We build powder coating lines. For our booths we need a powder coating gun reciprocator: a machine that moves a row of automatic guns up and down in the booth's slots while parts pass on the conveyor.

1. Volume and price: 120 a year, for the middle of the market.
2. Guns: six, in booth slots 212 mm apart. The row's middle lies 70 mm to the right of the machine's centre line, seen facing the booth. The gun holders grip a round 32 mm.
3. Payload: 25 kg of guns and hoses, taken at the far ends of the gun mounts.
4. Movement: at least 1.3 m of stroke, with the lowest gun no higher than 0.7 m above the floor. Speed up to 0.8 m/s, reversing at 2 m/s².
5. Reach: gun mounts end at least 500 mm ahead of the machine's front, floor parts aside.
6. Cleaning: one person draws the machine back at least 500 mm with no more than 200 N. It must not tip, and must lock against a 400 N push.
7. Room: up to 3.0 m high, 800 x 1,400 mm on a concrete floor, and 250 kg.
8. Safety: on a stop or power cut the full load halts and stays up. A missed reversal at full speed must not end in hard contact.
9. Environment: fine charged powder. Keep it out of the drive, and earth all metal that moves with the guns.
10. Controls: our cabinet supplies 750 W of drive power at three-phase 230 V from an inverter, and 24 V. It needs home, position and both end-of-travel signals.
11. Gun hoses are carried at least 1.0 m above the floor.
12. Wearing parts and drive are changed on site with the machine standing.

We have sheet metal, welding, machining and coating shops. Outside suppliers cast, mould, extrude, forge, galvanise and make electronics.

**Design reasoning**

**What 25 kg does at the end of a tube**

1. *Loads.* I estimate the carriage with its gun bar and tubes at 24 kg. Lifting takes (24 + 25) x 9.81 = 481 N, and 2 m/s² adds 98 N, so the drive must pull 579 N. A brake stop is worse: the guns swing on their bar, and I estimate a peak of 3.8 times their weight, still to be tested. That case sizes the gun holder.

2. *Stroke and height.* I take 1,500 mm, which leaves 100 mm beyond the required stroke at each end. The column adds up from the mast foot's top at 286 mm: two 40 mm buffers, 2 x 105 mm of overrun, a 404 mm carriage and the stroke bring the head plate's underside to 2,480 mm. The idler above it sits in a cap that ends at 2,700 mm.

**Lifting without a counterweight**

3. *Toothed belt.* A ball screw with 20 mm lead would turn at 0.8 / 0.02 = 40 rev/s, or 2,400 rpm. A 25 mm screw with 2 m free whips below 1,800 rpm, even with both ends held rigidly. A counterweight for the carriage and half the payload weighs 36.5 kg and would take the estimated 215 kg past the limit. A 30 mm HTD 8M belt with steel cords does the work alone.

4. *Gearmotor.* A 54-tooth pulley moves 54 x 8 = 432 mm a turn. With 1,400 rpm and a 15:1 worm that gives 0.67 m/s at 50 Hz and 0.8 m/s at 60 Hz. The 750 W motor gives 5.1 N m, so the belt gets 5.1 x 15 x 0.8 / 0.0688 = 890 N, and 740 N at 60 Hz. At each turn the rotor's own inertia adds an estimated 170 N, so at 60 Hz the drive draws a little on its short-time rating.

5. *Brake.* The worm does not lock itself, so the motor has a 10 N m spring brake: 10 x 15 / 0.0688 = 2,180 N at the belt, against 481 N of weight. The drive shaft runs in the reducer's hollow output and a UCFL205 flange bearing, with the pulley between.

**A mast that is track, belt duct and earth**

6. *Mast.* It is a 100 x 100 x 4 mm square steel tube. With the carriage up, the payload's 25 x 9.81 x 0.77 = 189 N m bends it about 0.7 mm (M h² / 2EI, h = 1.85 m). The pulley's 137.5 mm pitch diameter puts one belt run inside the tube and the other ahead of the front rollers.

7. *Rollers.* Eight acetal rollers run dry on the four faces. The front and back ones stand 260 mm apart in height and the payload hangs 646 mm ahead of the belt, so the upper back one and the lower front one each take 25 x 9.81 x 0.646 / 0.26 = 609 N. Two 6002 bearings carry each roller. Grub screws set the front rollers and those of one side. Acetal insulates, so two sprung graphite brushes earth the carriage, and its aluminium side plates stay bare.

**Getting guns out and keeping powder from getting in**

8. *Two arms, two slots.* One central arm would stand in front of the belt's lower clamp, which has to come off from the front. Two 5 mm steel arms pass beside it through 29 mm slots. TPU lips close the slots, and a tapered acetal shoe on each arm parts them.

9. *Gun bar.* It is stainless tube, 25 mm with a 5 mm wall. The three guns on the longer side bend it at the clamp with 32 N m and twist it with 50 N m. Times 3.8, that is 92 MPa bending and 72 MPa shear, together 154 MPa before the bar's own weight, against a yield of 205 MPa. Slit clamps let each gun be set along the bar, and the gun tubes are insulating laminate.

**Rolling back without tipping**

10. *Captive wheels.* Castors would be simpler. But a 200 N push at the handles against the front buffers makes 204 N m, and the payload adds 25 x 9.81 x 0.63 = 154 N m. About 177 kg on wheels would need its centre of mass 207 mm behind the front wheels, and the mast stands only 140 mm behind them. So four 68 mm acetal wheels run inside channels, whose upper flanges hold the column down. Travel is 612 mm between buffers. A motor would be idle between cleanings, so travel is by hand. Outside its rails the column can tip, so wheels are changed inside them: halfway along, each rail's back has a 70 mm opening that both its wheels reach, and a screwed door fills it flush. The upper flange runs on above it. If one wheel pulled there with all of (204 + 154) / 0.42 = 852 N, the flange would bend at 852 x 70 / 4 / 188 = 79 MPa along the rail and, on 40 mm of its root, at 852 x 20 / 167 = 102 MPa across it. Together that is 181 MPa, against a yield of 235 MPa.

11. *Lock.* A C-shaped block clamps the right rail's upper flange. It floats in the chassis, so it does not lift the column. At 3 N m its M8 stud presses 3 / (0.2 x 0.008) = 1,875 N, and two faces at a friction of 0.15 hold 560 N.

**Signals, cables and hoses**

12. Three inductive switches read a flag on the carriage for home and both limits; an encoder reads the drive shaft. Two cables lie in the right rail's trough and enter one connector on the hood. An adapter board in a sealed die-cast box fuses the 24 V circuits and switches the brake. Nothing on the carriage needs wiring. Gun hoses pass over two posts, on saddles 1,215 mm high.

**Making 120 a year**

- Chassis, arms, housing and covers: laser-cut steel, bent or welded. This volume pays for no press tools; the louvres use a turret-press tool.
- Mast: galvanised with its end plates, then straightened and dressed, because the rollers run on it.
- Wheels and rollers: turned from acetal rod.
- Belt bridge and gun clamps: aluminium bar, sawn and milled. Rail doors: steel flat, made the same way.
- Shafts and pins: C45, ground.
- Bought: gearmotor, pulley, belt, bearings, encoder, switches, connector, box, buffers, brushes, filter mats, handles and fasteners.

**Assembly and service**

1. Fit wheels, gearmotor, pulley, shaft and board box to the welded chassis, and drop in the lock.
2. Lower the housing over it, shim and screw it. Lay the deck and bolt down the mast.
3. Slide the carriage over the mast, then fit brushes, head plate and idler.
4. Thread the belt, clamp both ends from the front and tension it with the idler's eye bolts.
5. Fit arms and covers, and seal the gaps round the head plate and between rear cover and hood. Then fit cap, cables, filter mats, panels and gun row.
6. Anchor the rails, roll the column in with a hoist on its lifting eye and the cap off, and add stops and posts. Then refit the cap.

For service, roller pins draw out endways once the covers are off. With the carriage propped, the drive shaft leaves through a side window. Holes in the pulley and bearing cheek reach the reducer's screws, and the gearmotor slides out at the rear once its sill is off. To change a wheel, roll it to its rail's door, set the lock, take the door off and wedge the floor plate up. The wheel's screw is reached from the trough, with the cables laid aside, and the wheel comes out there while the other three stay captive. Filter mats come off with their panels. The sealant is cut when a side, front or rear cover comes off, and renewed afterwards.

**Check against the brief**

- Volume: the processes need no press tools, but the shop hours for 120 a year aren't worked out. Price: not costed. Both are due before release.
- Six guns at 212 mm, offset 70 mm, on 32 mm tubes: met.
- Payload 25 kg: the gun bar's 154 of 205 MPa still lacks its own and the holders' weight, which must be added; the brake stop is to be tested.
- Stroke 1,500 mm (at least 1,300), lowest gun axis 588 mm (at most 700): met.
- Speed 0.8 m/s: met at 60 Hz. Reversing at 2 m/s² takes 579 + 170 = 749 N of the short-time 1.5 x 740 = 1,110 N: met. Each reversal then uses 0.8² / (2 x 2) = 160 mm, so only 1,180 mm runs at full speed.
- Reach: met, about 550 mm against 500.
- Draw back 612 mm (at least 500): met. Push: about 100 N at a rolling friction of 0.05, to be tested.
- Tipping: met by the captive wheels, at 181 of the rails' 235 MPa. Their 2 mm of play can still let the guns rock about 10 mm at the top of the stroke; the buyer must say whether they may.
- Lock 560 N against 400 N: met by calculation, with 1 mm of play along the rail.
- Room: met at 2,700 mm high (limit 3,000) and 700 x 1,256 mm on the floor (limit 800 x 1,400). Mass: 215 kg estimated, to be weighed.
- Stop and hold: met by the brake, 2,180 N against 481 N. There is no second catch if the belt parts, and regular inspection alone won't stop 49 kg from falling 1.6 m. Before release the carriage must get a catch that grips the mast when the belt goes slack, drop-tested at full load; its weight costs drive and braking margin, and its grip may jolt the guns harder than the brake does, so those sums and the gun holder's must be redone.
- Missed reversal: to be tested. I estimate 95 mm of braking, and the buffers stand 100 mm past the limit switches, so the margin is thin: the switches must move inward in their slots, at the cost of some spare stroke.
- Powder: slot lips to be tested. The rear cover is one piece, because a seam would let powder in at the belt, and a bead of sealant closes the gap round the head plate and the 3 mm one between rear cover and hood. It is free of silicone, which would spoil the coating. The base is louvred for cooling, with filter mats clamped behind the louvres. It is still not dust-tight, so reducer, bearings and board box rely on their own seals there. That leaves belt and pulley in powder, a miss: before release the base's other gaps, such as those round the floor plate, the wheel bushes and the lock, need seals. Mats and seals cost some cooling, so the motor's temperature is to be measured. The powder can also ignite, so all electrical parts must suit the zone that the buyer is to name. Earthing: two brushes, with paint masked at the screw seats; resistance to be measured.
- Cabinet signals: met by three switches and the encoder. Power: an upward reversal peaks at 749 x 0.8 / 0.8 = 749 W before friction and the motor's own losses, so I must ask whether the 750 W inverter allows short peaks.
- Hoses: met at the posts, at 1,215 mm. From there they hang to the guns, which come lower. If the buyer wants 1.0 m there too, which is still to be asked, that span needs a carrier.
- Service with the machine standing: access to rollers, belt, drive and wheels is provided, to be tested. Wheels come out through the doors in the rails, so the column stays captive. The model doesn't show all changes yet: it still lacks the carriage's catch, the seals of the base's gaps, the switches' move inward and electrical parts chosen for the zone.

design.py (build123d, millimetres) builds the pieces and their assembly, and ends with product, the parts list, where each made piece names the folder of its shop programs. Part 1 of 4:

FILE: design.py
"""Powder coating gun reciprocator: a belt-driven lift for six guns, in a column that is pushed along two floor rails.

x runs along the booth wall, y along the rails toward the booth, z up. The column's rear face is y = 0.
"""
import math

from build123d import *


STEEL, SHEET, BAR_STEEL, SHAFT_STEEL = "mild steel S235", "steel DC01", "free-cutting steel 11SMnPb30", "steel C45"
ALUMINIUM, STAINLESS, ACETAL, LAMINATE, URETHANE = "aluminium 6061-T6", "stainless steel 304", "acetal (POM)", "phenolic laminate", "TPU"

PITCH = {3: 0.5, 4: 0.7, 5: 0.8, 6: 1, 8: 1.25, 10: 1.5, 12: 1.75, 16: 2}
CLEAR = {3: 3.4, 4: 4.5, 5: 5.5, 6: 6.6, 8: 9, 10: 11, 12: 13.5, 16: 17.5}
CORE = {3: 2.5, 4: 3.3, 5: 4.2, 6: 5, 8: 6.8, 10: 8.5, 12: 10.2, 16: 14}
COUNTERSINK = {3: 6.8, 8: 18}  # ISO 10642
WASHER = {4: (4.3, 9, 0.8), 8: (8.4, 16, 1.6), 10: (10.5, 20, 2), 12: (13, 24, 2.5)}  # ISO 7089: bore, outside, thickness
SHAFT_WASHER = (10.5, 30, 2.5)  # ISO 7093
AXLE_WASHER = (8.4, 23, 4)  # DIN 6340
LOCK_WASHER = (13, 18, 1.5)  # ribbed, M12
NUT = {8: (13, 6.8), 10: (16, 8.4), 16: (24, 14.8)}  # ISO 4032: across flats, height
THIN_NUT = {10: (16, 5), 12: (18, 6)}  # ISO 4035
BEARING_BORE, BEARING_D, BEARING_W = 15, 32, 9  # 6002, in every wheel, roller and the idler
SHOULDER_BORE = 28  # leaves the outer ring a shoulder
PLASTIC_SEAT, METAL_SEAT = BEARING_D - 0.1, BEARING_D - 0.02  # press fits; in metal N7
JOURNAL = BEARING_BORE - 0.02  # f6: the inner rings stand still, and slide on
SPACER_D, SPACER_BORE = 20, 15.25  # touches the inner rings only
LEAD_IN, BREAK = 0.5, 0.3

# Floor rails: a channel that opens inward, with a hose trough along its back
RAIL_L, RAIL_H, RAIL_REAR = 1240, 80, -658
TRACK_BACK, TRACK_W, TRACK_T = 280, 45, 5
TROUGH_W, TROUGH_T = 70, 3
TROUGH_END_T, TROUGH_END_H = 8, 86
TAB_L, TAB_W, TAB_PITCH, TAB_ANCHOR_X = 50, 35, 734, 215
TROUGH_ANCHOR_X, TROUGH_ANCHOR_PITCH = 298, 1080
ANCHOR_AF, ANCHOR_HEAD_H, ANCHOR_FLANGE_D, ANCHOR_FLANGE_T = 15, 8.4, 21, 2  # concrete screw with a thread of 10; the chassis passes 4.6 over its head, a stud and nut would stop it
STOP_W, STOP_T, STOP_H, STOP_SCREWS, STOP_INSET = 35, 20, 56, 30, 20
WHEEL_WAY, DOOR_L, DOOR_W, DOOR_T, DOOR_SCREWS = 70, 110, 60, 5, 92  # halfway along each track, where both its wheels can be drawn out
RAIL_Y = RAIL_REAR + RAIL_L / 2
TROUGH_L = RAIL_L - TROUGH_END_T

# Hose posts
POST_X, POST_W, POST_DEPTH, POST_T = 313, 64, 38, 5
HOOK_Z, HOOK_R, SADDLE_T = 1138, 113, 2
RUNG_D, RUNG_PITCH, RUNGS = 12, 163, 6
POST_FOOT_W, POST_FOOT_H, POST_FOOT_T = 74, 165, 12
POST_BOLTS = [(x, z) for x in (-25, 25) for z in (20, 74)]
POST_REAR = RAIL_REAR - POST_FOOT_T
RUNG_Z = [HOOK_Z - k * RUNG_PITCH for k in range(RUNGS)]

# Base housing, hood and deck
BASE_W, BASE_L, BASE_Y, BASE_LOW, BASE_TOP, BASE_T = 460, 560, 100, 28, 270, 3
BASE_SEAM = 50  # the two halves meet this far from the middle of each end
HOOD_TOP, HOOD_T, HOOD_INSET = 480, 2, 2
DECK_T = 4
PANEL_T, PANEL_SCREW_INSET, PANEL_LAP = 1.5, 7, 14  # the pulley comes out through the front window
SILL_GAP = 1  # the rear window's sill comes off with its panel, so that the gearmotor slides out on the floor plate
END_PANEL_W, END_PANEL_H, END_PANEL_Z = 410, 192, 146
SIDE_PANEL_W, SIDE_PANEL_H, SIDE_PANEL_Z, SIDE_PANEL_PITCH = 184, 150, 180, 286
LOUVRE_L, LOUVRE_W, LOUVRE_H, LOUVRE_PITCH, LOUVRE_ROWS = 56, 12, 5, 23, 5
END_BANKS, SIDE_BANKS = (-134, -56, 56, 134), (0,)
MAT_T, MAT_RIM, MAT_GAP = 10, 1, 1  # each louvred panel squeezes the rim of its filter mat flat on the housing
BASE_REAR, BASE_FRONT, DECK_TOP = BASE_Y - BASE_L / 2, BASE_Y + BASE_L / 2, BASE_TOP + DECK_T
END_PANEL_SCREWS = [(i * (END_PANEL_W / 2 - PANEL_SCREW_INSET) / 2, k * (END_PANEL_H / 2 - PANEL_SCREW_INSET)) for i in range(-2, 3) for k in (-1, 0, 1) if k or abs(i) == 2]
SIDE_PANEL_SCREWS = [(i * (SIDE_PANEL_W / 2 - PANEL_SCREW_INSET), k * (SIDE_PANEL_H / 2 - PANEL_SCREW_INSET)) for i in (-1, 1) for k in (-1, 1)]
WINDOW_W, WINDOW_H = END_PANEL_W - 2 * PANEL_LAP, END_PANEL_H - 2 * PANEL_LAP
SILL_SCREWS = [(x, z) for x, z in END_PANEL_SCREWS if z < 0 and abs(x) < WINDOW_W / 2]
PLUG_L, PLUG_W, PLUG_FLANGE_L, PLUG_FLANGE_T, SOCKET_H, PLUG_H = 60, 43, 80, 4, 24, 40  # heavy-duty connector, size 6B
PLUG_SCREWS, PLUG_CUTOUT = [(x, y) for x in (-16, 16) for y in (-35, 35)], (35, 52)
GLAND_H, GLAND_L = 44, 24

# Column casing
COLUMN_W, COLUMN_D, COLUMN_TOP, COVER_T, COVER_R = 250, 350, 2490, 1.5, 4
REAR_GAP, FRONT_GAP = 136, 162  # between the flanges of the side covers
ROW_LOW, ROW_PITCH, ROWS, ROW_Y, ROW_STEP = 333, 348, 7, 182, 137  # rows of three screws
COVER_ADJUST, HEAD_GAP = 2, 1.5  # slots at the top and a gap round the head plate take up the mast's length and lean; silicone-free sealant then closes the gap
REAR_COVER_W, REAR_COVER_LOW, REAR_SCREW_X, REAR_SCREW_INSET, REAR_SCREW_ROWS = 166, 483, 76, 55, 6
HANDLE_X, HANDLE_Z, HANDLE_PITCH, HANDLE_OUT, HANDLE_W = 106, 1060, 90, 34, 14
CAP_W, CAP_D, CAP_TOP, CAP_FLANGE = 180, 306, 2700, 24
CAP_SCREWS = (103, 70)
RIB_L, RIB_LEG, RIB_T = 300, 15, 3
ANGLE_H, ANGLE_FOOT, ANGLE_T, ANGLE_SCREW_INSET, ANGLE_SCREW_PITCH = 75, 30, 4, 19, 220
CLIP_SCREW_Y, CLIP_SCREW_Z, CLIP_REACH, CLIP_BORE, CLIP_T = 138, 40, 16, 4.5, 1.3
FRONT_COVER_W, FRONT_RIB_W, FRONT_RIB_H, FRONT_SCREW_X = 104, 44, 25, 35
SEAL_GRIP, SEAL_JAWS, SEAL_WALL = 8, 0.8, 1.5
SEAL_SWEEP, SEAL_ROOT, SEAL_TIP, SEAL_SQUEEZE = 17, 2, 1.6, 0.2
CLINCH_HOLE = 5.4
ROW_Z = [ROW_LOW + k * ROW_PITCH for k in range(ROWS)]
INSIDE_X = COLUMN_W / 2 - COVER_T

# Chassis
PLATE_T, FLOOR_LOW, FLOOR_L = 10, 18, 540
SIDE_BAR_T, SIDE_BAR_H = 12, 62
SHIM_T, SHIM_L, SHIM_H, SHIM_Y, SHIM_SLOT = 1.5, 100, 40, 130, 12  # the housing is lowered with this much room a side, and then shimmed
HOUSING_SCREW_PITCH, HOUSING_SCREW_Z = 70, 58
SEAT_T, SEAT_W, SEAT_REAR, SEAT_FRONT = 12, 190, 90, 330
CHEEK_GAP, REDUCER_CHEEK_REAR, BEARING_CHEEK_T, SHAFT_HOLE, DRIVER_HOLE = 80, 162, 15, 40, 16
WEB_HOLE_D, WEB_HOLE_AT, PULLEY_WAY, PULLEY_WAY_Z = 80, (115, 85), (76, 156), 150
WHEEL_D, WHEEL_W, WHEEL_BASE, WHEEL_RIB, WHEEL_PLAY, WHEEL_EDGE = 68, 36, 420, 3, 1.5, 4
BUSH_COLLAR, BUSH_PLAY, BUSH_BORE = 12.5, 0.2, 10.5
LOCK_X, LOCK_Y, LOCK_T, LOCK_PLAY, LOCK_LIFT, LOCK_FLOAT = 258, 70, 15, 1, 4, 1.5
LOCK_THROAT, LOCK_END, LOCK_FINGER, LOCK_LOW, LOCK_JAW_LOW, LOCK_ARM_H, LOCK_ROOM = 232, 270, 12, 34, 58, 20, 3
LOCK_STUD, LOCK_POINT, PAD_D, PAD_H, PAD_FLOOR = 35, (6, 7.5), 16, 9, 4  # DIN 6332 point, DIN 6311 pad
EARTH_AT, LUG_T, EARTH_WASHER = (20, -120), 0.8, (6.4, 11, 0.7)  # DIN 6798 A
FLOOR_TOP, SEAT_LOW = FLOOR_LOW + PLATE_T, BASE_TOP - SEAT_T
SIDE_BAR_X = BASE_W / 2 - BASE_T - SHIM_T
HOUSING_SCREWS = [i * SHIM_Y + k * HOUSING_SCREW_PITCH / 2 for i in (-1, 1) for k in (-1, 1)]
FLOOR_W = 2 * (SIDE_BAR_X - SIDE_BAR_T)
WHEEL_Z = TRACK_T + WHEEL_D / 2
WHEEL_X = TRACK_BACK - TRACK_T - WHEEL_PLAY - WHEEL_W
CHEEK_X, BEARING_X = CHEEK_GAP / 2 + PLATE_T, CHEEK_GAP / 2 + BEARING_CHEEK_T
LOCK_ARM_LOW = RAIL_H + PAD_H + LOCK_LIFT

# Mast and head
MAST, MAST_T, MAST_R, MAST_Y = 100, 4, 8, 170
FOOT_T, FOOT_W, FOOT_REAR, FOOT_BOLTS = 12, 184, 95, [(x, y) for x in (-72, 72) for y in (115, 285)]
MAST_TOP_T, MAST_TOP_SCREWS = 12, [(x, y) for x in (-30, 30) for y in (-32, 32)]
HEAD_T, LIFTING_EYE_Y = 10, 88
BELT_WAY = (40, 18)  # opening for one run of the belt
MAST_WAY = (76, 88)  # under the mast: the belt's end drops through by itself
TRAVEL_BUFFER_D, LIFT_BUFFER_D, BUFFER_H, BUFFER_X = 35, 40, 40, 28
FOOT_TOP, HEAD_LOW = DECK_TOP + FOOT_T, COLUMN_TOP - HEAD_T
MAST_L = HEAD_LOW - MAST_TOP_T - FOOT_TOP

# Belt drive
BELT_PITCH, BELT_W, BELT_BACK, BELT_LAND, BELT_TOOTH = 8, 30, 1.55, 0.7, 3.2  # HTD 8M
GROOVE_R, GROOVE_DEPTH = 3, 3.6
PULLEY_TEETH, PULLEY_FACE, PULLEY_FLANGE_D, PULLEY_FLANGE_T, PULLEY_HUB_D, PULLEY_HUB_L = 54, 34, 144, 2, 60, 16
DRIVE_Y, DRIVE_Z, BELT_CENTRES = 225, 177, 2408
SHAFT_D, SHAFT_L, SHAFT_PLAY, SHAFT_THREAD, SHAFT_CHAMFER = 25, 258, 0.02, 24, 1
KEY_W, KEY_H, KEY_L, KEYWAY_DEPTH, HUB_KEYWAY = 8, 7, 50, 4, 3.3  # DIN 6885 A
KEYWAY_W = KEY_W - 0.02  # P9
RATIO, WORM_CENTRES, REDUCER_W, REDUCER_HALF, REDUCER_LOW, REDUCER_INPUT = 15, 50, 87, 60, 84, 80  # worm reducer size 50
REDUCER_SPIGOT, REDUCER_PCD, OUTPUT_L = 70, 85, 92
MOTOR_FLANGE, MOTOR_D, MOTOR_BODY, MOTOR_L, MOTOR_SHAFT, MOTOR_BOX, MOTOR_BOX_TOP = 120, 156, 175, 290, 19, 98, 124  # IEC 80 B14
BRAKE_D, BRAKE_L = 128, 48
ENCODER_X, ENCODER_D, ENCODER_GAP, READER_SCREWS, READER_SCREW_OUT, READER_ADJUST = 97, 63.7, 0.5, 28, 17, 2
BRACKET_T = 3
ENCODER_BRACKET_W, ENCODER_BRACKET_Y, ENCODER_FOOT_Y = 44, (103, 138, 188), 113
IDLER_W, IDLER_RECESS = 40, 1
IDLER_CHEEK_X, IDLER_CHEEK_T, IDLER_CHEEK_FLANGE, IDLER_CHEEK_W, IDLER_CHEEK_TOP_W = 23, 5, 42, 132, 80
EYE_X, EYE_W, EYE_BORE, EYE_L, TAKE_UP, IDLER_CHEEK_SCREW_Y = 49, 12, 10, 60, 10, 52  # DIN 444 M10 x 60, which takes up either way
CIRCLIP_GROOVE, CIRCLIP_SLOT = {15: 14.3, 10: 9.6}, 1.1  # DIN 471
SPINDLE_L = 118
PULLEY_R = PULLEY_TEETH * BELT_PITCH / (2 * math.pi)
IDLER_D = round(2 * (PULLEY_R - BELT_LAND - BELT_TOOTH), 1)
IDLER_Z = DRIVE_Z + BELT_CENTRES
IDLER_CHEEK_H = IDLER_Z - COLUMN_TOP + TAKE_UP + math.ceil(BEARING_BORE / 2) + 4 * IDLER_CHEEK_T
REDUCER_X = -CHEEK_X - REDUCER_W / 2
SHAFT_X = REDUCER_X - OUTPUT_L / 2
KEYS = (OUTPUT_L / 2, PULLEY_HUB_L / 2 - SHAFT_X)  # from the shaft's tapped end
BELT_RUNS = (DRIVE_Y - round(PULLEY_R) + 1, DRIVE_Y + round(PULLEY_R) - 1)
READER_Y = DRIVE_Y - ENCODER_D / 2 - ENCODER_GAP - READER_SCREW_OUT

# Carriage
STROKE, OVERRUN, LIMIT_AT = 1500, 105, 5  # buffers and limits lie this far beyond the stroke; from full speed and with a full load the brake needs 95, its 60 ms of delay included
ROLLER_D, ROLLER_W, ROLLER_RECESS, ROLLER_EDGE, ROLLER_BORE, MAIN_ROLLERS, SIDE_ROLLERS = 44, 70, 1, 1, 22, 130, 187
CARRIAGE_INSIDE, CARRIAGE_T, CARRIAGE_BODY, CARRIAGE_REACH, CARRIAGE_WINDOW = 108, 10, 148, 100, (120, 200)
TONGUE_END, TONGUE_SCREWS, ROLLER_ROOM = 175, (155, 168), 3
NOSE_REACH, NOSE_HALF = 151, 123
CROSS_BAR_W, CROSS_BAR_NECK = 188, 140
AXLE_L, AXLE_CHAMFER, AXLE_HOLE, AXLE_THREAD, ADJUST, GRUB_L = 127, 1.5, 15.2, 18, 2, 16
SLEEVE_D, SLEEVE_NOSE = 24, 4
STRIKER_L, STRIKER_T, STRIKER_SCREW_X = 100, 20, 30
BRIDGE_T, BRIDGE_SCREWS, BRIDGE_THREAD, BRIDGE_TEETH = 15, (-110, -46, 46, 110), 20, 30
CLAMP_L, CLAMP_W, CLAMP_T, CLAMP_AT, CLAMP_WAY = 100, 70, 8, 63, 38
CLAMP_SCREWS = [(x, y) for x in (-35, 35) for y in (-27, 27)]
ARM_SCREW_Y = 309
FLAG_W, FLAG_HALF, FLAG_T, FLAG_EAR, FLAG_SCREW_Z = 60, 200, 2, 70, 55
BRUSH_Z, BRUSH_D, BRUSH_L, HOLDER_L, HOLDER_AF = 128, 10, 22, 28, 19
BRUSH_TRAVEL, SPRING_POCKET_D, SPRING_POCKET_L = 6, 8.5, 15
ROLLER_AT = (MAST + ROLLER_D) / 2
CARRIAGE_X = CARRIAGE_INSIDE / 2 + CARRIAGE_T
CARRIAGE_HALF = (HEAD_LOW - FOOT_TOP - 2 * BUFFER_H - STROKE - 2 * OVERRUN) / 2
CARRIAGE_Z = FOOT_TOP + BUFFER_H + OVERRUN + CARRIAGE_HALF
BUFFER_Y = MAST_Y + CARRIAGE_X + LIFT_BUFFER_D / 2
STRIKER_Z = CARRIAGE_HALF - STRIKER_T / 2
BRIDGE_Y = round(DRIVE_Y + PULLEY_R + BELT_BACK, 1)
BRIDGE_SCREW_Y = BRIDGE_Y - BRIDGE_T / 2
FLAG_SCREWS = [(i * (CARRIAGE_X - CARRIAGE_T / 2), k * FLAG_SCREW_Z) for i in (-1, 1) for k in (-1, 1)]

# Gun bar
GUN_PLATE_W, GUN_PLATE_H, GUN_PLATE_T, GUN_PLATE_SCREWS = 250, 140, 8, (100, 35)
ARM_T, ARM_REAR = 5, 274
TAIL_ROOT, TAIL_TIP, TAIL_SCREW_Y = 70, 28, 90
SHOE_L, SHOE_FLAT, SHOE_T, SHOE_TIP, SHOE_D, SHOE_REAR, SHOE_PLAY = 270, 164, 12, 1.5, 24, 322, 0.3
SHOE_SCREWS = [(340, z) for z in (-45, 45)]  # ahead of where the lips ride
BAR_D, BAR_WALL, BAR_L, BAR_X, BAR_Y, BAR_Z = 25, 5, 1180, 60, 530, 555
BAR_CLAMP_W, BAR_CLAMP_T, BAR_CLAMP_GAP, BAR_SEAT_H, BAR_CAP_H = 50, 25, 1, 92, 56
BAR_CAP_SCREWS = [(x, z) for x in (-19, 19) for z in (-13, 13)]
GUNS, GUN_PITCH, GUN_X = 6, 212, 70
TUBE_D, TUBE_WALL, TUBE_REAR, TUBE_RISE = 32, 4, 440, 33
TUBE_L = 500
CROSS_CLAMP_BOX = ((-21, -16, -20), (29, 29, 56))  # about the crossing, on the bar's axis; a thin wall behind each bore is its jaw's hinge
TUBE_SCREW, BAR_SCREW = 5, 6
SLIT, TUBE_SCREW_AT, BAR_SCREW_AT, CROSS_THREAD = 3, (22.5, 4), (-12, 22), 13
BAR_BORE, TUBE_BORE, BORE_LEAD_IN = BAR_D + 0.3, TUBE_D + 0.4, 1  # over the largest stock tube; the slit closes on the smallest
GUN_PLATE_Y = BAR_Y - BAR_CLAMP_GAP / 2 - BAR_CLAMP_T - GUN_PLATE_T
GUN_XS = [GUN_X + (k - (GUNS - 1) / 2) * GUN_PITCH for k in range(GUNS)]
ARM_SCREWS = [*[(ARM_SCREW_Y, z) for z in BRIDGE_SCREWS[:2]], (TAIL_SCREW_Y, BAR_Z - CARRIAGE_Z)]  # z from the carriage's middle

# Switches and adapter board
SWITCH_BRACKET_W, SWITCH_BRACKET_H, SWITCH_BRACKET_FOOT, SWITCH_BRACKET_Y = 70, 182, 36, 48  # behind the carriage's sweep
SWITCH_X, SWITCH_SLOT, SWITCH_SCREWS, SWITCH_L, SWITCH_GAP = 16, (132, 168), (24, 24), 40, 2.5
BOARD_L, BOARD_W, BOARD_T, BOARD_INSET, BOARD_HOLE = 100, 70, 1.6, 5, 3.2
BOARD_HOLES = [(i * (BOARD_L / 2 - BOARD_INSET), k * (BOARD_W / 2 - BOARD_INSET)) for i in (-1, 1) for k in (-1, 1)]
BOARD_PLUGS = {"J1": (-14, -27), "J2": (11, 25), "J3": (-33, 25), "J4": (-18, 25), "J5": (-3, 25), "J6": (28, 25)}  # cabinet, brake, home, lower limit, upper limit, encoder

# Dust-tight box for the board
BOX_L, BOX_W, BOX_H, LID_H, BOX_WALL, BOX_R, BOX_AT = 160, 100, 46, 14, 4, 6, (150, -60)
BOX_BOSS_D, BOX_BOSS_H, BOX_POST_D, BOX_POST_INSET, LID_THREAD, BOX_LUG = 8, 6, 14, 8, 13, 20
CABLE_GLANDS = {12: (6.5, 14, 19), 16: (9, 18, 21)}  # thread x 1.5: largest cable, across flats, height
BOX_GLAND_Z, BOX_GLAND_PITCH, BOX_GLAND_Y, GLAND_THREAD, SMALL_GLANDS = 32, 25, -22, 6, ("J3", "J4", "J5", "J2", "J6")
LID_SCREWS = [(i * (BOX_L / 2 - BOX_POST_INSET), k * (BOX_W / 2 - BOX_POST_INSET)) for i in (-1, 1) for k in (-1, 1)]
BOX_SCREWS = [s * (BOX_L + BOX_LUG) / 2 for s in (-1, 1)]

# Flange bearing UCFL205
UCFL_A = 130  # length of the flange
UCFL_W = 68  # width of the flange
UCFL_E = 99  # bolt spacing
UCFL_HOLE = 16  # bolt hole
UCFL_G = 14  # flange thickness
UCFL_HUB = 27  # height of the housing
UCFL_I = 16  # height of the bearing's middle
UCFL_BORE = 25  # shaft diameter
UCFL_SEAT = 52  # ball seat of the insert
UCFL_B = 34.1  # inner ring's length
UCFL_SHORT = 14.3  # inner ring from the middle to its short end
UCFL_BO = 17  # insert's outer ring width
UCFL_RIM = 33.7  # inner ring's outside
UCFL_GRUB = 6  # two grub screws, 120 degrees apart
UCFL_KEY = 3  # hexagon key for them
UCFL_END = 5  # grub screws from the long end

FROM_FACE = (Align.CENTER, Align.CENTER, Align.MIN)
INTO_FACE = (Align.CENTER, Align.CENTER, Align.MAX)
LEFT, RIGHT, BACK, FORWARD, DOWN, UP = (-1, 0, 0), (1, 0, 0), (0, -1, 0), (0, 1, 0), (0, 0, -1), (0, 0, 1)
SIDES = (-1, 1)


def facing(point, way, across=None):
    """The place at point whose z looks along way."""
    return Location(Plane(origin=point, x_dir=across or (FORWARD if way[0] else RIGHT), z_dir=way))


def holes(d, places, way, depth):
    """Holes in the faces that look along way."""
    with Locations(*[facing(p, way) for p in places]):
        Cylinder(d / 2, depth, align=INTO_FACE, mode=Mode.SUBTRACT)


def blind_threads(d, places, way, depth):
    """Tapped holes, drilled three pitches deeper than their thread."""
    holes(d, places, way, depth)
    holes(CORE[d], places, way, depth + 3 * PITCH[d])


def circles(d, places):
    with Locations(*places):
        Circle(d / 2, mode=Mode.SUBTRACT)


def bent(points, t, r):
    """Section of a sheet with square bends of inner radius r. The points run along one face, and the metal lies to their left."""
    face = [Vector(*p) for p in points]
    lefts = [Vector(0, 0, 1).cross(b - a).normalized() for a, b in zip(face, face[1:])]
    other = [p + (a + b) * t for p, a, b in zip(face, [Vector(), *lefts], [*lefts, Vector()])]
    with BuildSketch() as section:
        with BuildLine():
            Polyline(*face, *other[::-1], close=True)
        make_face()
        for k in range(1, len(face) - 1):
            outer, inner = (face[k], other[k]) if lefts[k - 1].cross(lefts[k]).Z > 0 else (other[k], face[k])
            fillet(section.vertices().sort_by_distance(inner)[0], r)
            fillet(section.vertices().sort_by_distance(outer)[0], r + t)
    return section.sketch


def outline(*points):
    with BuildLine():
        Polyline(*points, close=True)
    make_face()


def mirrored(half):
    """A closed outline from its right half."""
    return [*half, *[(-x, y) for x, y in reversed(half)]]


def polygon(*points):
    area = sum(a[0] * b[1] - b[0] * a[1] for a, b in zip(points, [*points[1:], points[0]]))
    return Sketch([Face(Wire.make_polygon([Vector(*p) for p in (points if area > 0 else points[::-1])]))])


def turned(half):
    """A round piece from its half section, (radius, z)."""
    with BuildPart() as piece:
        with BuildSketch(Plane.XZ):
            add(polygon(*half))
        revolve(axis=Axis.Z)
    return piece.part


# ---------------------------------------------------------------- rails and hose posts

def make_track():
    with BuildPart() as track:
        with BuildSketch(Plane.XZ):
            Rectangle(TRACK_W, RAIL_H, align=(Align.MIN, Align.CENTER))
            with Locations((TRACK_T, 0)):
                Rectangle(TRACK_W, RAIL_H - 2 * TRACK_T, align=(Align.MIN, Align.CENTER), mode=Mode.SUBTRACT)
        extrude(amount=RAIL_L / 2, both=True)
        holes(CLEAR[8], [(0, s * (RAIL_L / 2 - STOP_INSET), WHEEL_Z - RAIL_H / 2 + k * STOP_SCREWS / 2) for s in SIDES for k in SIDES], LEFT, TRACK_T)
        holes(WHEEL_WAY, [(0, 0, WHEEL_Z - RAIL_H / 2)], LEFT, TRACK_T)
        holes(5, [(0, s * DOOR_SCREWS / 2, WHEEL_Z - RAIL_H / 2) for s in SIDES], LEFT, TRACK_T)
    return track.part


def make_rail_door():
    """Lies on the track's back, z = 0, and fills its opening flush, so that no wheel catches there. The trough's weld stops short of it."""
    with BuildPart() as door:
        Box(DOOR_L, DOOR_W, DOOR_T, align=FROM_FACE)
        with BuildSketch():
            Circle((WHEEL_WAY - 1) / 2)
            Rectangle(WHEEL_WAY, DOOR_W, mode=Mode.INTERSECT)
        extrude(amount=-TRACK_T)
        holes(CLEAR[5], [(s * DOOR_SCREWS / 2, 0, DOOR_T) for s in SIDES], UP, DOOR_T)
    return door.part


def make_trough():
    with BuildPart() as trough:
        with BuildSketch(Plane.XZ):
            add(bent([(0, 0), (TROUGH_W, 0), (TROUGH_W, RAIL_H)], TROUGH_T, TROUGH_T))
        extrude(amount=TROUGH_L / 2, both=True)
        holes(CLEAR[10], [(TROUGH_ANCHOR_X - TRACK_BACK, s * TROUGH_ANCHOR_PITCH / 2, 0) for s in SIDES], DOWN, TROUGH_T)
    return trough.part


def make_trough_end():
    with BuildPart() as end:
        with BuildSketch(Plane.XZ):
            Rectangle(TROUGH_W, TROUGH_END_H, align=Align.MIN)
            circles(8, [(POST_X - TRACK_BACK + x, z) for x, z in POST_BOLTS])
        extrude(amount=TROUGH_END_T / 2, both=True)
    return end.part


def make_anchor_tab():
    """Butts against the edge of the track's lower flange."""
    with BuildPart() as tab:
        with BuildSketch() as plan:
            Rectangle(TAB_W, TAB_L, align=(Align.MAX, Align.CENTER))
            fillet(plan.vertices().group_by(Axis.X)[0], TRACK_T)
            circles(CLEAR[10], [(TAB_ANCHOR_X - TRACK_BACK + TRACK_W, 0)])
        extrude(amount=TRACK_T)
    return tab.part


def make_travel_stop():
    with BuildPart() as stop:
        Box(STOP_W, STOP_T, STOP_H)
        holes(CLEAR[8], [(STOP_W / 2, 0, s * STOP_SCREWS / 2) for s in SIDES], RIGHT, STOP_W)
        holes(8, [(0, STOP_T / 2, 0)], FORWARD, STOP_T)
    return stop.part


def make_post_upright():
    with BuildPart() as upright:
        with BuildSketch(Plane.YZ) as side:
            with Locations((HOOK_R, HOOK_Z)):
                Circle(HOOK_R)
                Circle(HOOK_R - POST_DEPTH, mode=Mode.SUBTRACT)
                Rectangle(2 * HOOK_R, HOOK_R, align=(Align.CENTER, Align.MAX), mode=Mode.SUBTRACT)
            with Locations((0, TROUGH_END_H)):
                Rectangle(POST_DEPTH, HOOK_Z - TROUGH_END_H, align=Align.MIN)
            Rectangle(POST_FOOT_T, POST_FOOT_H, align=Align.MIN, mode=Mode.SUBTRACT)  # the foot lies flush in this notch
            fillet(side.vertices().sort_by(Axis.X)[-1], 3)
            circles(RUNG_D + 0.2, [(POST_DEPTH / 2, z) for z in RUNG_Z])
        extrude(amount=POST_T / 2, both=True)
    return upright.part


def make_post_rung():
    with BuildPart() as rung:
        Cylinder(RUNG_D / 2, POST_W)
    return rung.part


def make_hose_saddle():
    with BuildPart() as saddle:
        with BuildSketch(Plane.YZ):
            Circle(HOOK_R - POST_DEPTH + SADDLE_T)
            Circle(HOOK_R - POST_DEPTH, mode=Mode.SUBTRACT)
            Rectangle(2 * HOOK_R, HOOK_R, align=(Align.CENTER, Align.MAX), mode=Mode.SUBTRACT)
        extrude(amount=POST_W / 2 - POST_T, both=True)
    return saddle.part


def make_post_foot():
    with BuildPart() as foot:
        with BuildSketch(Plane.XZ):
            add(polygon(*mirrored([(POST_FOOT_W / 2, 0), (POST_FOOT_W / 2, TROUGH_END_H), (POST_W / 2, TROUGH_END_H + 5), (POST_W / 2, POST_FOOT_H)])))
            circles(CLEAR[8], POST_BOLTS)
        extrude(amount=POST_FOOT_T)
    return foot.part


# ---------------------------------------------------------------- chassis and wheels

def make_floor_plate():
    with BuildPart() as floor:
        with BuildSketch():
            Rectangle(FLOOR_W, FLOOR_L)
            circles(5, [(BOX_AT[0], BOX_AT[1] - BASE_Y + y) for y in BOX_SCREWS])
            circles(6, [(EARTH_AT[0], EARTH_AT[1] - BASE_Y)])
        extrude(amount=PLATE_T)
    return floor.part


def make_side_bar():
    with BuildPart() as bar:
        with BuildSketch(Plane.YZ):
            Rectangle(FLOOR_L, SIDE_BAR_H, align=(Align.CENTER, Align.MIN))
            with Locations((LOCK_Y - BASE_Y, LOCK_JAW_LOW - LOCK_FLOAT - FLOOR_LOW)):  # the lock floats in this notch on the right side
                Rectangle(LOCK_T + LOCK_PLAY, SIDE_BAR_H, align=(Align.CENTER, Align.MIN), mode=Mode.SUBTRACT)
            circles(10, [(s * WHEEL_BASE / 2, WHEEL_Z - FLOOR_LOW) for s in SIDES])
            circles(6, [(y, HOUSING_SCREW_Z - FLOOR_LOW) for y in HOUSING_SCREWS])
        extrude(amount=SIDE_BAR_T / 2, both=True)
    return bar.part


def cheek_outline(rear):
    """A cheek of the pedestal, about the drive shaft's axis."""
    front, low, top = SEAT_FRONT - PLATE_T - DRIVE_Y, FLOOR_TOP - DRIVE_Z, SEAT_LOW - DRIVE_Z
    return polygon((rear - DRIVE_Y, low), (front, low), (front, top), (rear - DRIVE_Y, top))


def make_reducer_cheek():
    with BuildPart() as cheek:
        with BuildSketch(Plane.YZ):
            add(cheek_outline(REDUCER_CHEEK_REAR))
            Circle(REDUCER_SPIGOT / 2 + 0.15, mode=Mode.SUBTRACT)  # takes the spigot of the size 50 reducer
            with PolarLocations(REDUCER_PCD / 2, 4, 45):
                Circle(CLEAR[8] / 2, mode=Mode.SUBTRACT)
        extrude(amount=PLATE_T)
    return cheek.part


def make_bearing_cheek():
    with BuildPart() as cheek:
        with BuildSketch(Plane.YZ):
            add(cheek_outline(SEAT_REAR + PLATE_T))
            Circle(SHAFT_HOLE / 2, mode=Mode.SUBTRACT)
            with PolarLocations(REDUCER_PCD / 2, 4, 45):  # a driver reaches the reducer's screws through these
                Circle(DRIVER_HOLE / 2, mode=Mode.SUBTRACT)
            circles(12, [(0, s * UCFL_E / 2) for s in SIDES])  # for the UCFL205 flange bearing
            circles(5, [(ENCODER_FOOT_Y - DRIVE_Y, s * READER_SCREWS / 2) for s in SIDES])
        extrude(amount=BEARING_CHEEK_T)
    return cheek.part


def make_front_web():
    height, shoulder = SEAT_LOW - FLOOR_TOP, SIDE_BAR_H - PLATE_T
    with BuildPart() as web:
        with BuildSketch(Plane.XZ):
            add(polygon(*mirrored([(FLOOR_W / 2, 0), (FLOOR_W / 2, shoulder), (SEAT_W / 2, height)])))
            circles(WEB_HOLE_D, [(s * WEB_HOLE_AT[0], WEB_HOLE_AT[1]) for s in SIDES])  # cooling air passes here
            with Locations((0, PULLEY_WAY_Z - FLOOR_TOP)):
                RectangleRounded(*PULLEY_WAY, 3, mode=Mode.SUBTRACT)
        extrude(amount=PLATE_T)
    return web.part


def make_rear_web():
    height, shoulder = SEAT_LOW - FLOOR_TOP, SIDE_BAR_H - PLATE_T
    with BuildPart() as web:
        with BuildSketch(Plane.XZ):
            add(polygon((CHEEK_GAP / 2, 0), (FLOOR_W / 2, 0), (FLOOR_W / 2, shoulder), (SEAT_W / 2, height), (CHEEK_GAP / 2, height)))
            circles(WEB_HOLE_D, [WEB_HOLE_AT])  # the encoder's cable passes here
        extrude(amount=PLATE_T)
    return web.part


def belt_ways(y0=0, runs=BELT_RUNS):
    with Locations(*[(0, y - y0) for y in runs]):
        RectangleRounded(*BELT_WAY, 5, mode=Mode.SUBTRACT)


def lower_belt_ways():
    belt_ways(runs=BELT_RUNS[1:])
    with Locations((0, MAST_Y)):
        RectangleRounded(*MAST_WAY, 5, mode=Mode.SUBTRACT)


def make_mast_seat():
    with BuildPart() as seat:
        with BuildSketch():
            with Locations((0, SEAT_REAR)):
                Rectangle(SEAT_W, SEAT_FRONT - SEAT_REAR, align=(Align.CENTER, Align.MIN))
            lower_belt_ways()
            circles(12, FOOT_BOLTS)
        extrude(amount=SEAT_T)
    return seat.part


def wheel_section(d, width, seat, first, rib, edge):
    """Half section of a wheel with a bearing seat at each side of a rib."""
    r, s, c = d / 2, seat / 2, LEAD_IN
    return [(s + c, 0), (r - edge, 0), (r, edge), (r, width - edge), (r - edge, width), (s + c, width), (s, width - c),
            (s, first + rib), (SHOULDER_BORE / 2, first + rib), (SHOULDER_BORE / 2, first), (s, first), (s, c)]


WHEEL_SEAT = SIDE_BAR_X + BUSH_COLLAR + BEARING_W - WHEEL_X
WHEEL_SECTION = wheel_section(WHEEL_D, WHEEL_W, PLASTIC_SEAT, WHEEL_SEAT, WHEEL_RIB, WHEEL_EDGE)
BUSH_L = BUSH_COLLAR + 2 * BEARING_W + WHEEL_RIB + BUSH_PLAY
BUSH_SECTION = [(BUSH_BORE / 2, 0), (SPACER_D / 2 - LEAD_IN, 0), (SPACER_D / 2, LEAD_IN), (SPACER_D / 2, BUSH_COLLAR), (JOURNAL / 2, BUSH_COLLAR),
                (JOURNAL / 2, BUSH_L - LEAD_IN), (JOURNAL / 2 - LEAD_IN, BUSH_L), (BUSH_BORE / 2, BUSH_L)]


def make_wheel():
    return turned(WHEEL_SECTION)


def make_wheel_bush():
    return turned(BUSH_SECTION)


def spacer_section(length):
    bore, r = SPACER_BORE / 2, SPACER_D / 2
    return [(bore, 0), (r - BREAK, 0), (r, BREAK), (r, length - BREAK), (r - BREAK, length), (bore, length)]


def make_wheel_spacer():
    return turned(spacer_section(WHEEL_RIB))


def make_lock_block():
    """A C-clamp round the right rail's upper flange. Its fingers straddle the side bar and let it rise and fall, so it puts no lift on the column."""
    inner, outer = SIDE_BAR_X - SIDE_BAR_T - LOCK_PLAY / 2, SIDE_BAR_X + LOCK_PLAY / 2
    back, jaw, top, lead = inner - LOCK_FINGER, RAIL_H - TRACK_T, LOCK_ARM_LOW + LOCK_ARM_H, 2
    with BuildPart() as block:
        with BuildSketch(Plane.XZ) as side:
            add(polygon((back, LOCK_LOW), (inner - lead, LOCK_LOW), (inner, LOCK_LOW + lead), (inner, LOCK_JAW_LOW), (outer, LOCK_JAW_LOW), (outer, LOCK_LOW + lead),
                        (outer + lead, LOCK_LOW), (outer + LOCK_FINGER, LOCK_LOW), (outer + LOCK_FINGER, LOCK_JAW_LOW), (LOCK_END, LOCK_JAW_LOW), (LOCK_END, jaw),
                        (LOCK_THROAT, jaw), (LOCK_THROAT, LOCK_ARM_LOW), (LOCK_END, LOCK_ARM_LOW), (LOCK_END, top), (back, top)))
            fillet(side.vertices().filter_by_position(Axis.X, LOCK_THROAT - 1, LOCK_THROAT + 1), 1.5)
            fillet(side.vertices().group_by(Axis.Y)[-1], 4)
        extrude(amount=LOCK_T / 2, both=True)
        holes(8, [(LOCK_X, 0, top)], UP, LOCK_ARM_H)
    return block.part


def make_housing_shim():
    """About its two screws, over which it drops."""
    with BuildPart() as shim:
        with BuildSketch(Plane.YZ):
            with Locations((0, SHIM_H / 2 - SHIM_SLOT)):
                RectangleRounded(SHIM_L, SHIM_H, 3)
            with Locations(*[(s * HOUSING_SCREW_PITCH / 2, -SHIM_SLOT) for s in SIDES]):
                SlotCenterToCenter(2 * SHIM_SLOT, CLEAR[6], rotation=90, mode=Mode.SUBTRACT)
        extrude(amount=SHIM_T / 2, both=True)
    return shim.part


# ---------------------------------------------------------------- base housing

def housing_half(rear):
    """About the middle of the base, with its side wall looking along x. rear is the sign of y at the end whose window has no sill."""
    x, y = BASE_W / 2, BASE_L / 2
    with BuildPart() as half:
        with BuildSketch(Plane.XY.offset(BASE_LOW)):
            add(bent([(BASE_SEAM, -y), (x, -y), (x, y), (-BASE_SEAM, y)], BASE_T, BASE_T))
        extrude(amount=BASE_TOP - BASE_LOW)
        with BuildSketch(Plane.XZ):
            with Locations((0, END_PANEL_Z)):
                RectangleRounded(WINDOW_W, WINDOW_H, 8)
                with Locations(*END_PANEL_SCREWS):
                    Circle(CLINCH_HOLE / 2)
        extrude(amount=y, both=True, mode=Mode.SUBTRACT)
        with Locations((0, rear * y, END_PANEL_Z)):
            Box(WINDOW_W, 2 * BASE_T, END_PANEL_Z, align=INTO_FACE, mode=Mode.SUBTRACT)
        with BuildSketch(Plane.YZ.offset(x)):
            with Locations(*[(s * SIDE_PANEL_PITCH / 2, SIDE_PANEL_Z) for s in SIDES]):
                RectangleRounded(SIDE_PANEL_W - 2 * PANEL_LAP, SIDE_PANEL_H - 2 * PANEL_LAP, 8)
                with Locations(*SIDE_PANEL_SCREWS):
                    Circle(CLINCH_HOLE / 2)
            with Locations(*[(s * WHEEL_BASE / 2, WHEEL_Z - 20) for s in SIDES]):  # notches that drop over the wheel bushes
                SlotCenterToCenter(40, SPACER_D + 4, rotation=90)
            with Locations(*[(v, HOUSING_SCREW_Z) for v in HOUSING_SCREWS]):
                Circle(CLEAR[6] / 2)
        extrude(amount=-BASE_T, mode=Mode.SUBTRACT)
    return half.part


def make_left_housing():
    return housing_half(1)


def make_right_housing():
    with BuildPart() as half:
        add(housing_half(-1))
        with Locations((BASE_W / 2, LOCK_Y - BASE_Y, 0)):  # drops over the lock and keeps it in
            Box(2 * BASE_T, LOCK_T + 2 * LOCK_ROOM, LOCK_ARM_LOW + LOCK_ARM_H + LOCK_ROOM, align=FROM_FACE, mode=Mode.SUBTRACT)
    return half.part


def make_sill():
    """About the rear panel's middle."""
    with BuildPart() as sill:
        with BuildSketch():
            with Locations((0, -WINDOW_H / 2)):
                Rectangle(WINDOW_W - 2 * SILL_GAP, END_PANEL_Z - WINDOW_H / 2 - BASE_LOW, align=(Align.CENTER, Align.MAX))
            circles(CLINCH_HOLE, SILL_SCREWS)
        extrude(amount=-BASE_T)
    return sill.part


HOOD_X, HOOD_Y, HOOD_H = BASE_W / 2 - HOOD_INSET, BASE_REAR + HOOD_INSET, HOOD_TOP - BASE_TOP
HOOD_SLOPE = Plane(origin=(0, HOOD_Y / 2, HOOD_H / 2), x_dir=RIGHT, z_dir=(0, -HOOD_H, -HOOD_Y)).offset(HOOD_T)  # its outer face, y uphill


def make_hood():
    """Stands on the housing behind the column: a slope with a wing bent down at each side."""
    with BuildPart() as room:
        with BuildSketch(Plane.YZ):
            add(polygon((HOOD_Y, 0), (0, 0), (0, HOOD_H)))
        extrude(amount=HOOD_X, both=True)
        with BuildSketch(Plane.XZ):
            add(polygon(*mirrored([(HOOD_X, 0), (COLUMN_W / 2, HOOD_H)])))
        extrude(amount=-HOOD_Y, mode=Mode.INTERSECT)
    with BuildPart() as hood:
        slope, *wings = [room.faces().sort_by_distance(p)[0] for p in (HOOD_SLOPE.origin, (-HOOD_X, -20, HOOD_H / 2), (HOOD_X, -20, HOOD_H / 2))]
        corners = [Vector(s * COLUMN_W / 2, 0, HOOD_H) for s in SIDES], [Vector(s * HOOD_X, HOOD_Y, 0) for s in SIDES]
        for wing, top, low in zip(wings, *corners):
            hip, n, m = (low - top).normalized(), slope.normal_at(), wing.normal_at()
            centre = top - (n + m) * (HOOD_T / (1 + n.dot(m)))  # on the bend's axis; the inner radius is one thickness
            start, end = centre + hip * 6, centre + hip * ((low - top).length - 6)
            with BuildSketch(Plane(origin=start, x_dir=n, z_dir=hip)):
                Circle(2 * HOOD_T)
                Circle(HOOD_T, mode=Mode.SUBTRACT)
                turn = math.copysign(math.acos(n.dot(m)), n.cross(m).dot(hip))
                add(polygon((0, 0), (20, 0), (20 * math.cos(turn), 20 * math.sin(turn))), mode=Mode.INTERSECT)
            extrude(amount=(end - start).length)
            wing_corners = [start + m * HOOD_T, end + m * HOOD_T, Vector(low.X, low.Y + 8, 0), Vector(low.X, 0, 0), top + (Vector(low.X, 0, 0) - top).normalized() * 9]
            extrude(Face(Wire.make_polygon(wing_corners)), amount=HOOD_T, dir=m)
            edge = [top - Vector(math.copysign(3, top.X), 0, 0), start + n * HOOD_T, end + n * HOOD_T, low - Vector(math.copysign(8, low.X), 0, 0)]
        extrude(Face(Wire.make_polygon([*edge, *[Vector(-p.X, p.Y, p.Z) for p in reversed(edge)]])), amount=HOOD_T, dir=n)
        with BuildSketch(HOOD_SLOPE):
            RectangleRounded(*PLUG_CUTOUT, 3)  # for the size 6B connector
            with Locations(*PLUG_SCREWS):
                Circle(CLINCH_HOLE / 2)
        extrude(amount=-HOOD_T, mode=Mode.SUBTRACT)
    return hood.part


def make_hood_gable():
    rise, run = HOOD_H - 12, HOOD_X - COLUMN_W / 2
    with BuildPart() as gable:
        with BuildSketch(Plane.XZ):
            add(polygon((0, 0), (run, 0), (run * (1 - rise / HOOD_H), rise), (0, rise)))
        extrude(amount=HOOD_T / 2, both=True)
    return gable.part


def louvre_places(banks):
    return [(x, (k - (LOUVRE_ROWS - 1) / 2) * LOUVRE_PITCH) for x in banks for k in range(LOUVRE_ROWS)]


def louvre_panel(width, height, banks, screws):
    with BuildPart() as form:  # one louvre, open toward -y
        with BuildSketch(Plane.YZ):
            add(polygon((-LOUVRE_W / 2, 0), (LOUVRE_W / 2, 0), (-LOUVRE_W / 2, LOUVRE_H)))
        extrude(amount=LOUVRE_L / 2, both=True)
        with BuildSketch(Plane.XZ):
            add(polygon(*mirrored([(LOUVRE_L / 2, 0), (LOUVRE_L / 2 - LOUVRE_H, LOUVRE_H)])))
        extrude(amount=LOUVRE_W, both=True, mode=Mode.INTERSECT)
    with BuildPart() as panel:
        with BuildSketch():
            Rectangle(width, height)
            circles(CLEAR[4], screws)
        extrude(amount=PANEL_T)
        with Locations(*[(x, y, PANEL_T) for x, y in louvre_places(banks)]):
            add(form.part)
        with Locations(*louvre_places(banks)):
            add(form.part, mode=Mode.SUBTRACT)
    return panel.part


def make_end_panel():
    return louvre_panel(END_PANEL_W, END_PANEL_H, END_BANKS, END_PANEL_SCREWS)


def make_side_panel():
    return louvre_panel(SIDE_PANEL_W, SIDE_PANEL_H, SIDE_BANKS, SIDE_PANEL_SCREWS)


ANGLE_SCREWS = [(i * (INSIDE_X - ANGLE_SCREW_INSET), ROW_Y + k * ANGLE_SCREW_PITCH / 2) for i in SIDES for k in SIDES]
SWITCH_BRACKET_SCREWS = [(s * SWITCH_SCREWS[0], SWITCH_BRACKET_Y - SWITCH_SCREWS[1]) for s in SIDES]


def make_deck():
    with BuildPart() as deck:
        with BuildSketch() as plan:
            Rectangle(BASE_W, BASE_FRONT, align=(Align.CENTER, Align.MIN))
            fillet(plan.vertices().group_by(Axis.Y)[-1], 2 * BASE_T)
            lower_belt_ways()
            circles(CLEAR[12], FOOT_BOLTS)
            circles(4, ANGLE_SCREWS + SWITCH_BRACKET_SCREWS)
        extrude(amount=DECK_T)
    return deck.part


# ---------------------------------------------------------------- mast, head and belt drive

def make_mast():
    """Galvanised, straightened to 0.5 a metre and dressed smooth: the rollers and the earthing brushes run on metal."""
    with BuildPart() as mast:
        with BuildSketch():
            RectangleRounded(MAST, MAST, MAST_R)
            RectangleRounded(MAST - 2 * MAST_T, MAST - 2 * MAST_T, MAST_R - MAST_T, mode=Mode.SUBTRACT)
        extrude(amount=MAST_L)
    return mast.part


def make_mast_foot():
    tongue, end = FRONT_COVER_W / 2 - SEAL_GRIP - 2, COLUMN_D - COVER_T  # the front cover is screwed to this tongue
    with BuildPart() as foot:
        with BuildSketch() as plan:
            add(polygon(*mirrored([(FOOT_W / 2, FOOT_REAR), (FOOT_W / 2, end - 30), (tongue, end - 30), (tongue, end)])))
            fillet(plan.vertices(), 4)
            lower_belt_ways()
            circles(CLEAR[12], FOOT_BOLTS)
            circles(8, [(s * BUFFER_X, BUFFER_Y) for s in SIDES])
        extrude(amount=FOOT_T)
        blind_threads(4, [(s * FRONT_SCREW_X, end, FOOT_T / 2) for s in SIDES], FORWARD, 10)
    return foot.part


def make_mast_top():
    with BuildPart() as top:
        with BuildSketch():
            RectangleRounded(MAST - MAST_T, MAST - MAST_T, MAST_R - MAST_T / 2)
            belt_ways(MAST_Y, BELT_RUNS[:1])
            circles(8, MAST_TOP_SCREWS)
        extrude(amount=MAST_TOP_T)
    return top.part


CAP_SCREW_PLACES = [(i * CAP_SCREWS[0], COLUMN_D / 2 + k * CAP_SCREWS[1]) for i in SIDES for k in SIDES]
IDLER_CHEEK_SCREWS = [(i * EYE_X, DRIVE_Y + k * IDLER_CHEEK_SCREW_Y) for i in SIDES for k in SIDES]

def make_head_plate():
    """Its tongue carries the front cover and closes that cover's rib."""
    x, rear, face, rib = INSIDE_X - HEAD_GAP, COVER_T + HEAD_GAP, COLUMN_D - COVER_T, FRONT_RIB_W / 2 - COVER_T - HEAD_GAP
    with BuildPart() as head:
        with BuildSketch() as plan:
            add(polygon(*mirrored([(x, rear), (x, face - HEAD_GAP), (FRONT_COVER_W / 2, face - HEAD_GAP), (FRONT_COVER_W / 2, face), (rib, face), (rib, face + FRONT_RIB_H - HEAD_GAP)])))
            fillet([v for v in plan.vertices() if abs(v.X) > x - 1], COVER_R)
            belt_ways()
            circles(CLEAR[16], [(0, LIFTING_EYE_Y)])
            circles(8, IDLER_CHEEK_SCREWS + [(s * BUFFER_X, BUFFER_Y) for s in SIDES])
            circles(4, ANGLE_SCREWS + SWITCH_BRACKET_SCREWS)
            circles(5, CAP_SCREW_PLACES)
        extrude(amount=HEAD_T)
        with Locations(*[(x, MAST_Y + y, HEAD_T) for x, y in MAST_TOP_SCREWS]):
            CounterSinkHole(CLEAR[8] / 2, COUNTERSINK[8] / 2, counter_sink_angle=90)
        blind_threads(4, [(s * FRONT_SCREW_X, COLUMN_D - COVER_T, HEAD_T / 2) for s in SIDES], FORWARD, 10)
    return head.part


def make_idler_cheek():
    t, h, out = IDLER_CHEEK_T, IDLER_CHEEK_H, EYE_X - IDLER_CHEEK_X
    with BuildPart() as cheek:
        with BuildSketch(Plane.XZ):
            add(bent([(IDLER_CHEEK_FLANGE, h), (0, h), (0, 0), (IDLER_CHEEK_FLANGE, 0)], t, t))
        extrude(amount=IDLER_CHEEK_W / 2, both=True)
        with BuildSketch(Plane.YZ):
            add(polygon(*mirrored([(IDLER_CHEEK_W / 2, 0), (IDLER_CHEEK_W / 2, 5 * t), (IDLER_CHEEK_TOP_W / 2, h - 5 * t), (IDLER_CHEEK_TOP_W / 2, h)])))
        extrude(amount=IDLER_CHEEK_FLANGE, mode=Mode.INTERSECT)
        with BuildSketch(Plane.YZ):
            with Locations((0, IDLER_Z - COLUMN_TOP)):
                SlotCenterToCenter(2 * TAKE_UP, BEARING_BORE + 0.3, rotation=90)
        extrude(amount=t, mode=Mode.SUBTRACT)
        holes(CLEAR[10], [(out, 0, h)], UP, t)
        holes(CLEAR[8], [(out, s * IDLER_CHEEK_SCREW_Y, 0) for s in SIDES], DOWN, t)
    return cheek.part


IDLER_SEAT = IDLER_RECESS + BEARING_W
IDLER_RIB = IDLER_W - 2 * IDLER_SEAT
IDLER_FLANGE_T = (IDLER_W - PULLEY_FACE) / 2
IDLER_RIM = [(PULLEY_FLANGE_D / 2 - LEAD_IN, 0), (PULLEY_FLANGE_D / 2, LEAD_IN), (PULLEY_FLANGE_D / 2, IDLER_FLANGE_T), (IDLER_D / 2, IDLER_FLANGE_T)]
IDLER_BORE = wheel_section(IDLER_D, IDLER_W, METAL_SEAT, IDLER_SEAT, IDLER_RIB, 0)
IDLER_SECTION = [IDLER_BORE[0], *IDLER_RIM, *[(r, IDLER_W - z) for r, z in reversed(IDLER_RIM)], *IDLER_BORE[5:]]


def make_idler():
    return turned(IDLER_SECTION)


def make_idler_spacer():
    return turned(spacer_section(IDLER_RIB))


SPINDLE_SHOULDER = EYE_X - EYE_W / 2 - 0.1
SPINDLE_GROOVES = [(BEARING_BORE, IDLER_W / 2 - IDLER_RECESS), (EYE_BORE, EYE_X + EYE_W / 2 + 0.1)]  # diameter, and where the groove begins
SPINDLE_PIN = EYE_BORE - 0.05


def make_idler_spindle():
    r, pin, end, c = JOURNAL / 2, SPINDLE_PIN / 2, SPINDLE_L / 2, LEAD_IN
    half = [(r, SPINDLE_SHOULDER - c), (r - c, SPINDLE_SHOULDER), (pin, SPINDLE_SHOULDER), (pin, end - c), (pin - c, end), (0, end)]
    with BuildPart() as spindle:
        add(turned([*half, *[(x, -z) for x, z in reversed(half)]]))
        for d, z in SPINDLE_GROOVES:
            with BuildSketch(*[Plane.XY.offset(s * (z + CIRCLIP_SLOT / 2)) for s in SIDES]):
                Circle(d)
                Circle(CIRCLIP_GROOVE[d] / 2, mode=Mode.SUBTRACT)
            extrude(amount=CIRCLIP_SLOT / 2, both=True, mode=Mode.SUBTRACT)
    return spindle.part


def make_drive_shaft():
    with BuildPart() as shaft:
        Cylinder((SHAFT_D - SHAFT_PLAY) / 2, SHAFT_L, align=FROM_FACE)
        chamfer(shaft.edges().filter_by(GeomType.CIRCLE), SHAFT_CHAMFER)
        blind_threads(10, [(0, 0, 0)], DOWN, SHAFT_THREAD)
        with BuildSketch(Plane.YZ.offset(SHAFT_D / 2 - KEYWAY_DEPTH)):
            with Locations(*[(0, z) for z in KEYS]):
                SlotCenterToCenter(KEY_L - KEY_W, KEYWAY_W, rotation=90)
        extrude(amount=KEYWAY_DEPTH, mode=Mode.SUBTRACT)
    return shaft.part


def make_encoder_bracket():
    rear, step, front = ENCODER_BRACKET_Y
    out = ENCODER_X - BEARING_X
    with BuildPart() as bracket:
        with BuildSketch():
            add(bent([(out - BRACKET_T, front), (out - BRACKET_T, step), (0, step), (0, rear)], BRACKET_T, BRACKET_T))
        extrude(amount=ENCODER_BRACKET_W / 2, both=True)
        with BuildSketch(Plane.YZ):  # slots set the reader's gap
            with Locations(*[(ENCODER_FOOT_Y, s * READER_SCREWS / 2) for s in SIDES]):
                SlotCenterToCenter(2 * READER_ADJUST, CLEAR[5])
        extrude(amount=BRACKET_T, mode=Mode.SUBTRACT)
        holes(3, [(out, READER_Y, s * READER_SCREWS / 2) for s in SIDES], RIGHT, BRACKET_T)
    return bracket.part


def make_switch_bracket():
    with BuildPart() as bracket:
        with BuildSketch(Plane.YZ):
            add(bent([(-SWITCH_BRACKET_FOOT, 0), (0, 0), (0, SWITCH_BRACKET_H)], BRACKET_T, BRACKET_T))
        extrude(amount=SWITCH_BRACKET_W / 2, both=True)
        with BuildSketch(Plane.XZ):
            with Locations(*[(s * SWITCH_X, sum(SWITCH_SLOT) / 2) for s in SIDES]):
                SlotCenterToCenter(SWITCH_SLOT[1] - SWITCH_SLOT[0], 12.4, rotation=90)
        extrude(amount=BRACKET_T, mode=Mode.SUBTRACT)
        holes(CLEAR[4], [(x, y - SWITCH_BRACKET_Y, 0) for x, y in SWITCH_BRACKET_SCREWS], DOWN, BRACKET_T)
    return bracket.part


def make_adapter_board():
    with BuildPart() as board:
        with BuildSketch():
            Rectangle(BOARD_L, BOARD_W)
            circles(BOARD_HOLE, BOARD_HOLES)
        extrude(amount=BOARD_T)
    return board.part


# ---------------------------------------------------------------- carriage

FORK = ROLLER_W / 2 + ROLLER_ROOM
MAIN_ROLLER_ROOM, SIDE_ROLLER_ROOM = MAIN_ROLLERS + ROLLER_D / 2 + ROLLER_ROOM, SIDE_ROLLERS - ROLLER_D / 2 - ROLLER_ROOM


def make_carriage_side():
    """About the mast's axis. The rear axles sit in holes, the front ones in slots with a grub screw. Each tongue is forked round a side roller."""
    tongue, corner = CARRIAGE_INSIDE / 2, 10
    fork = mirrored([(tongue, CARRIAGE_BODY), (tongue, TONGUE_END), (FORK, TONGUE_END), (FORK, SIDE_ROLLER_ROOM)])
    upper = [(NOSE_REACH, NOSE_HALF), (CARRIAGE_REACH, NOSE_HALF), (CARRIAGE_REACH, CARRIAGE_BODY - corner), (CARRIAGE_REACH - corner, CARRIAGE_BODY),
             *fork, (corner - CARRIAGE_REACH, CARRIAGE_BODY), (-CARRIAGE_REACH, CARRIAGE_BODY - corner)]
    with BuildPart() as side:
        with BuildSketch(Plane.YZ):
            add(polygon(*upper, *[(y, -z) for y, z in reversed(upper)]))
            RectangleRounded(*CARRIAGE_WINDOW, 20, mode=Mode.SUBTRACT)
            circles(AXLE_HOLE, [(-ROLLER_AT, s * MAIN_ROLLERS) for s in SIDES])
            with Locations(*[(ROLLER_AT, s * MAIN_ROLLERS) for s in SIDES]):
                SlotCenterToCenter(2 * ADJUST, AXLE_HOLE, mode=Mode.SUBTRACT)
            circles(CLEAR[8], [(BRIDGE_SCREW_Y - MAST_Y, z) for z in BRIDGE_SCREWS])
            circles(8, [(y - MAST_Y, z) for y, z in ARM_SCREWS])
            circles(16, [(0, BRUSH_Z)])
        extrude(amount=CARRIAGE_T / 2, both=True)
        for s in SIDES:
            blind_threads(6, [(0, s * tongue, k * TONGUE_SCREWS[0]) for k in SIDES], (0, s, 0), 17)
            holes(6, [(0, s * tongue, k * TONGUE_SCREWS[1]) for k in SIDES], (0, s, 0), tongue - FORK)
        holes(5, [(0, CARRIAGE_REACH, s * MAIN_ROLLERS) for s in SIDES], FORWARD, CARRIAGE_REACH - ROLLER_AT)
        blind_threads(5, [(0, -CARRIAGE_REACH, s * FLAG_SCREW_Z) for s in SIDES], BACK, 12)
    return side.part
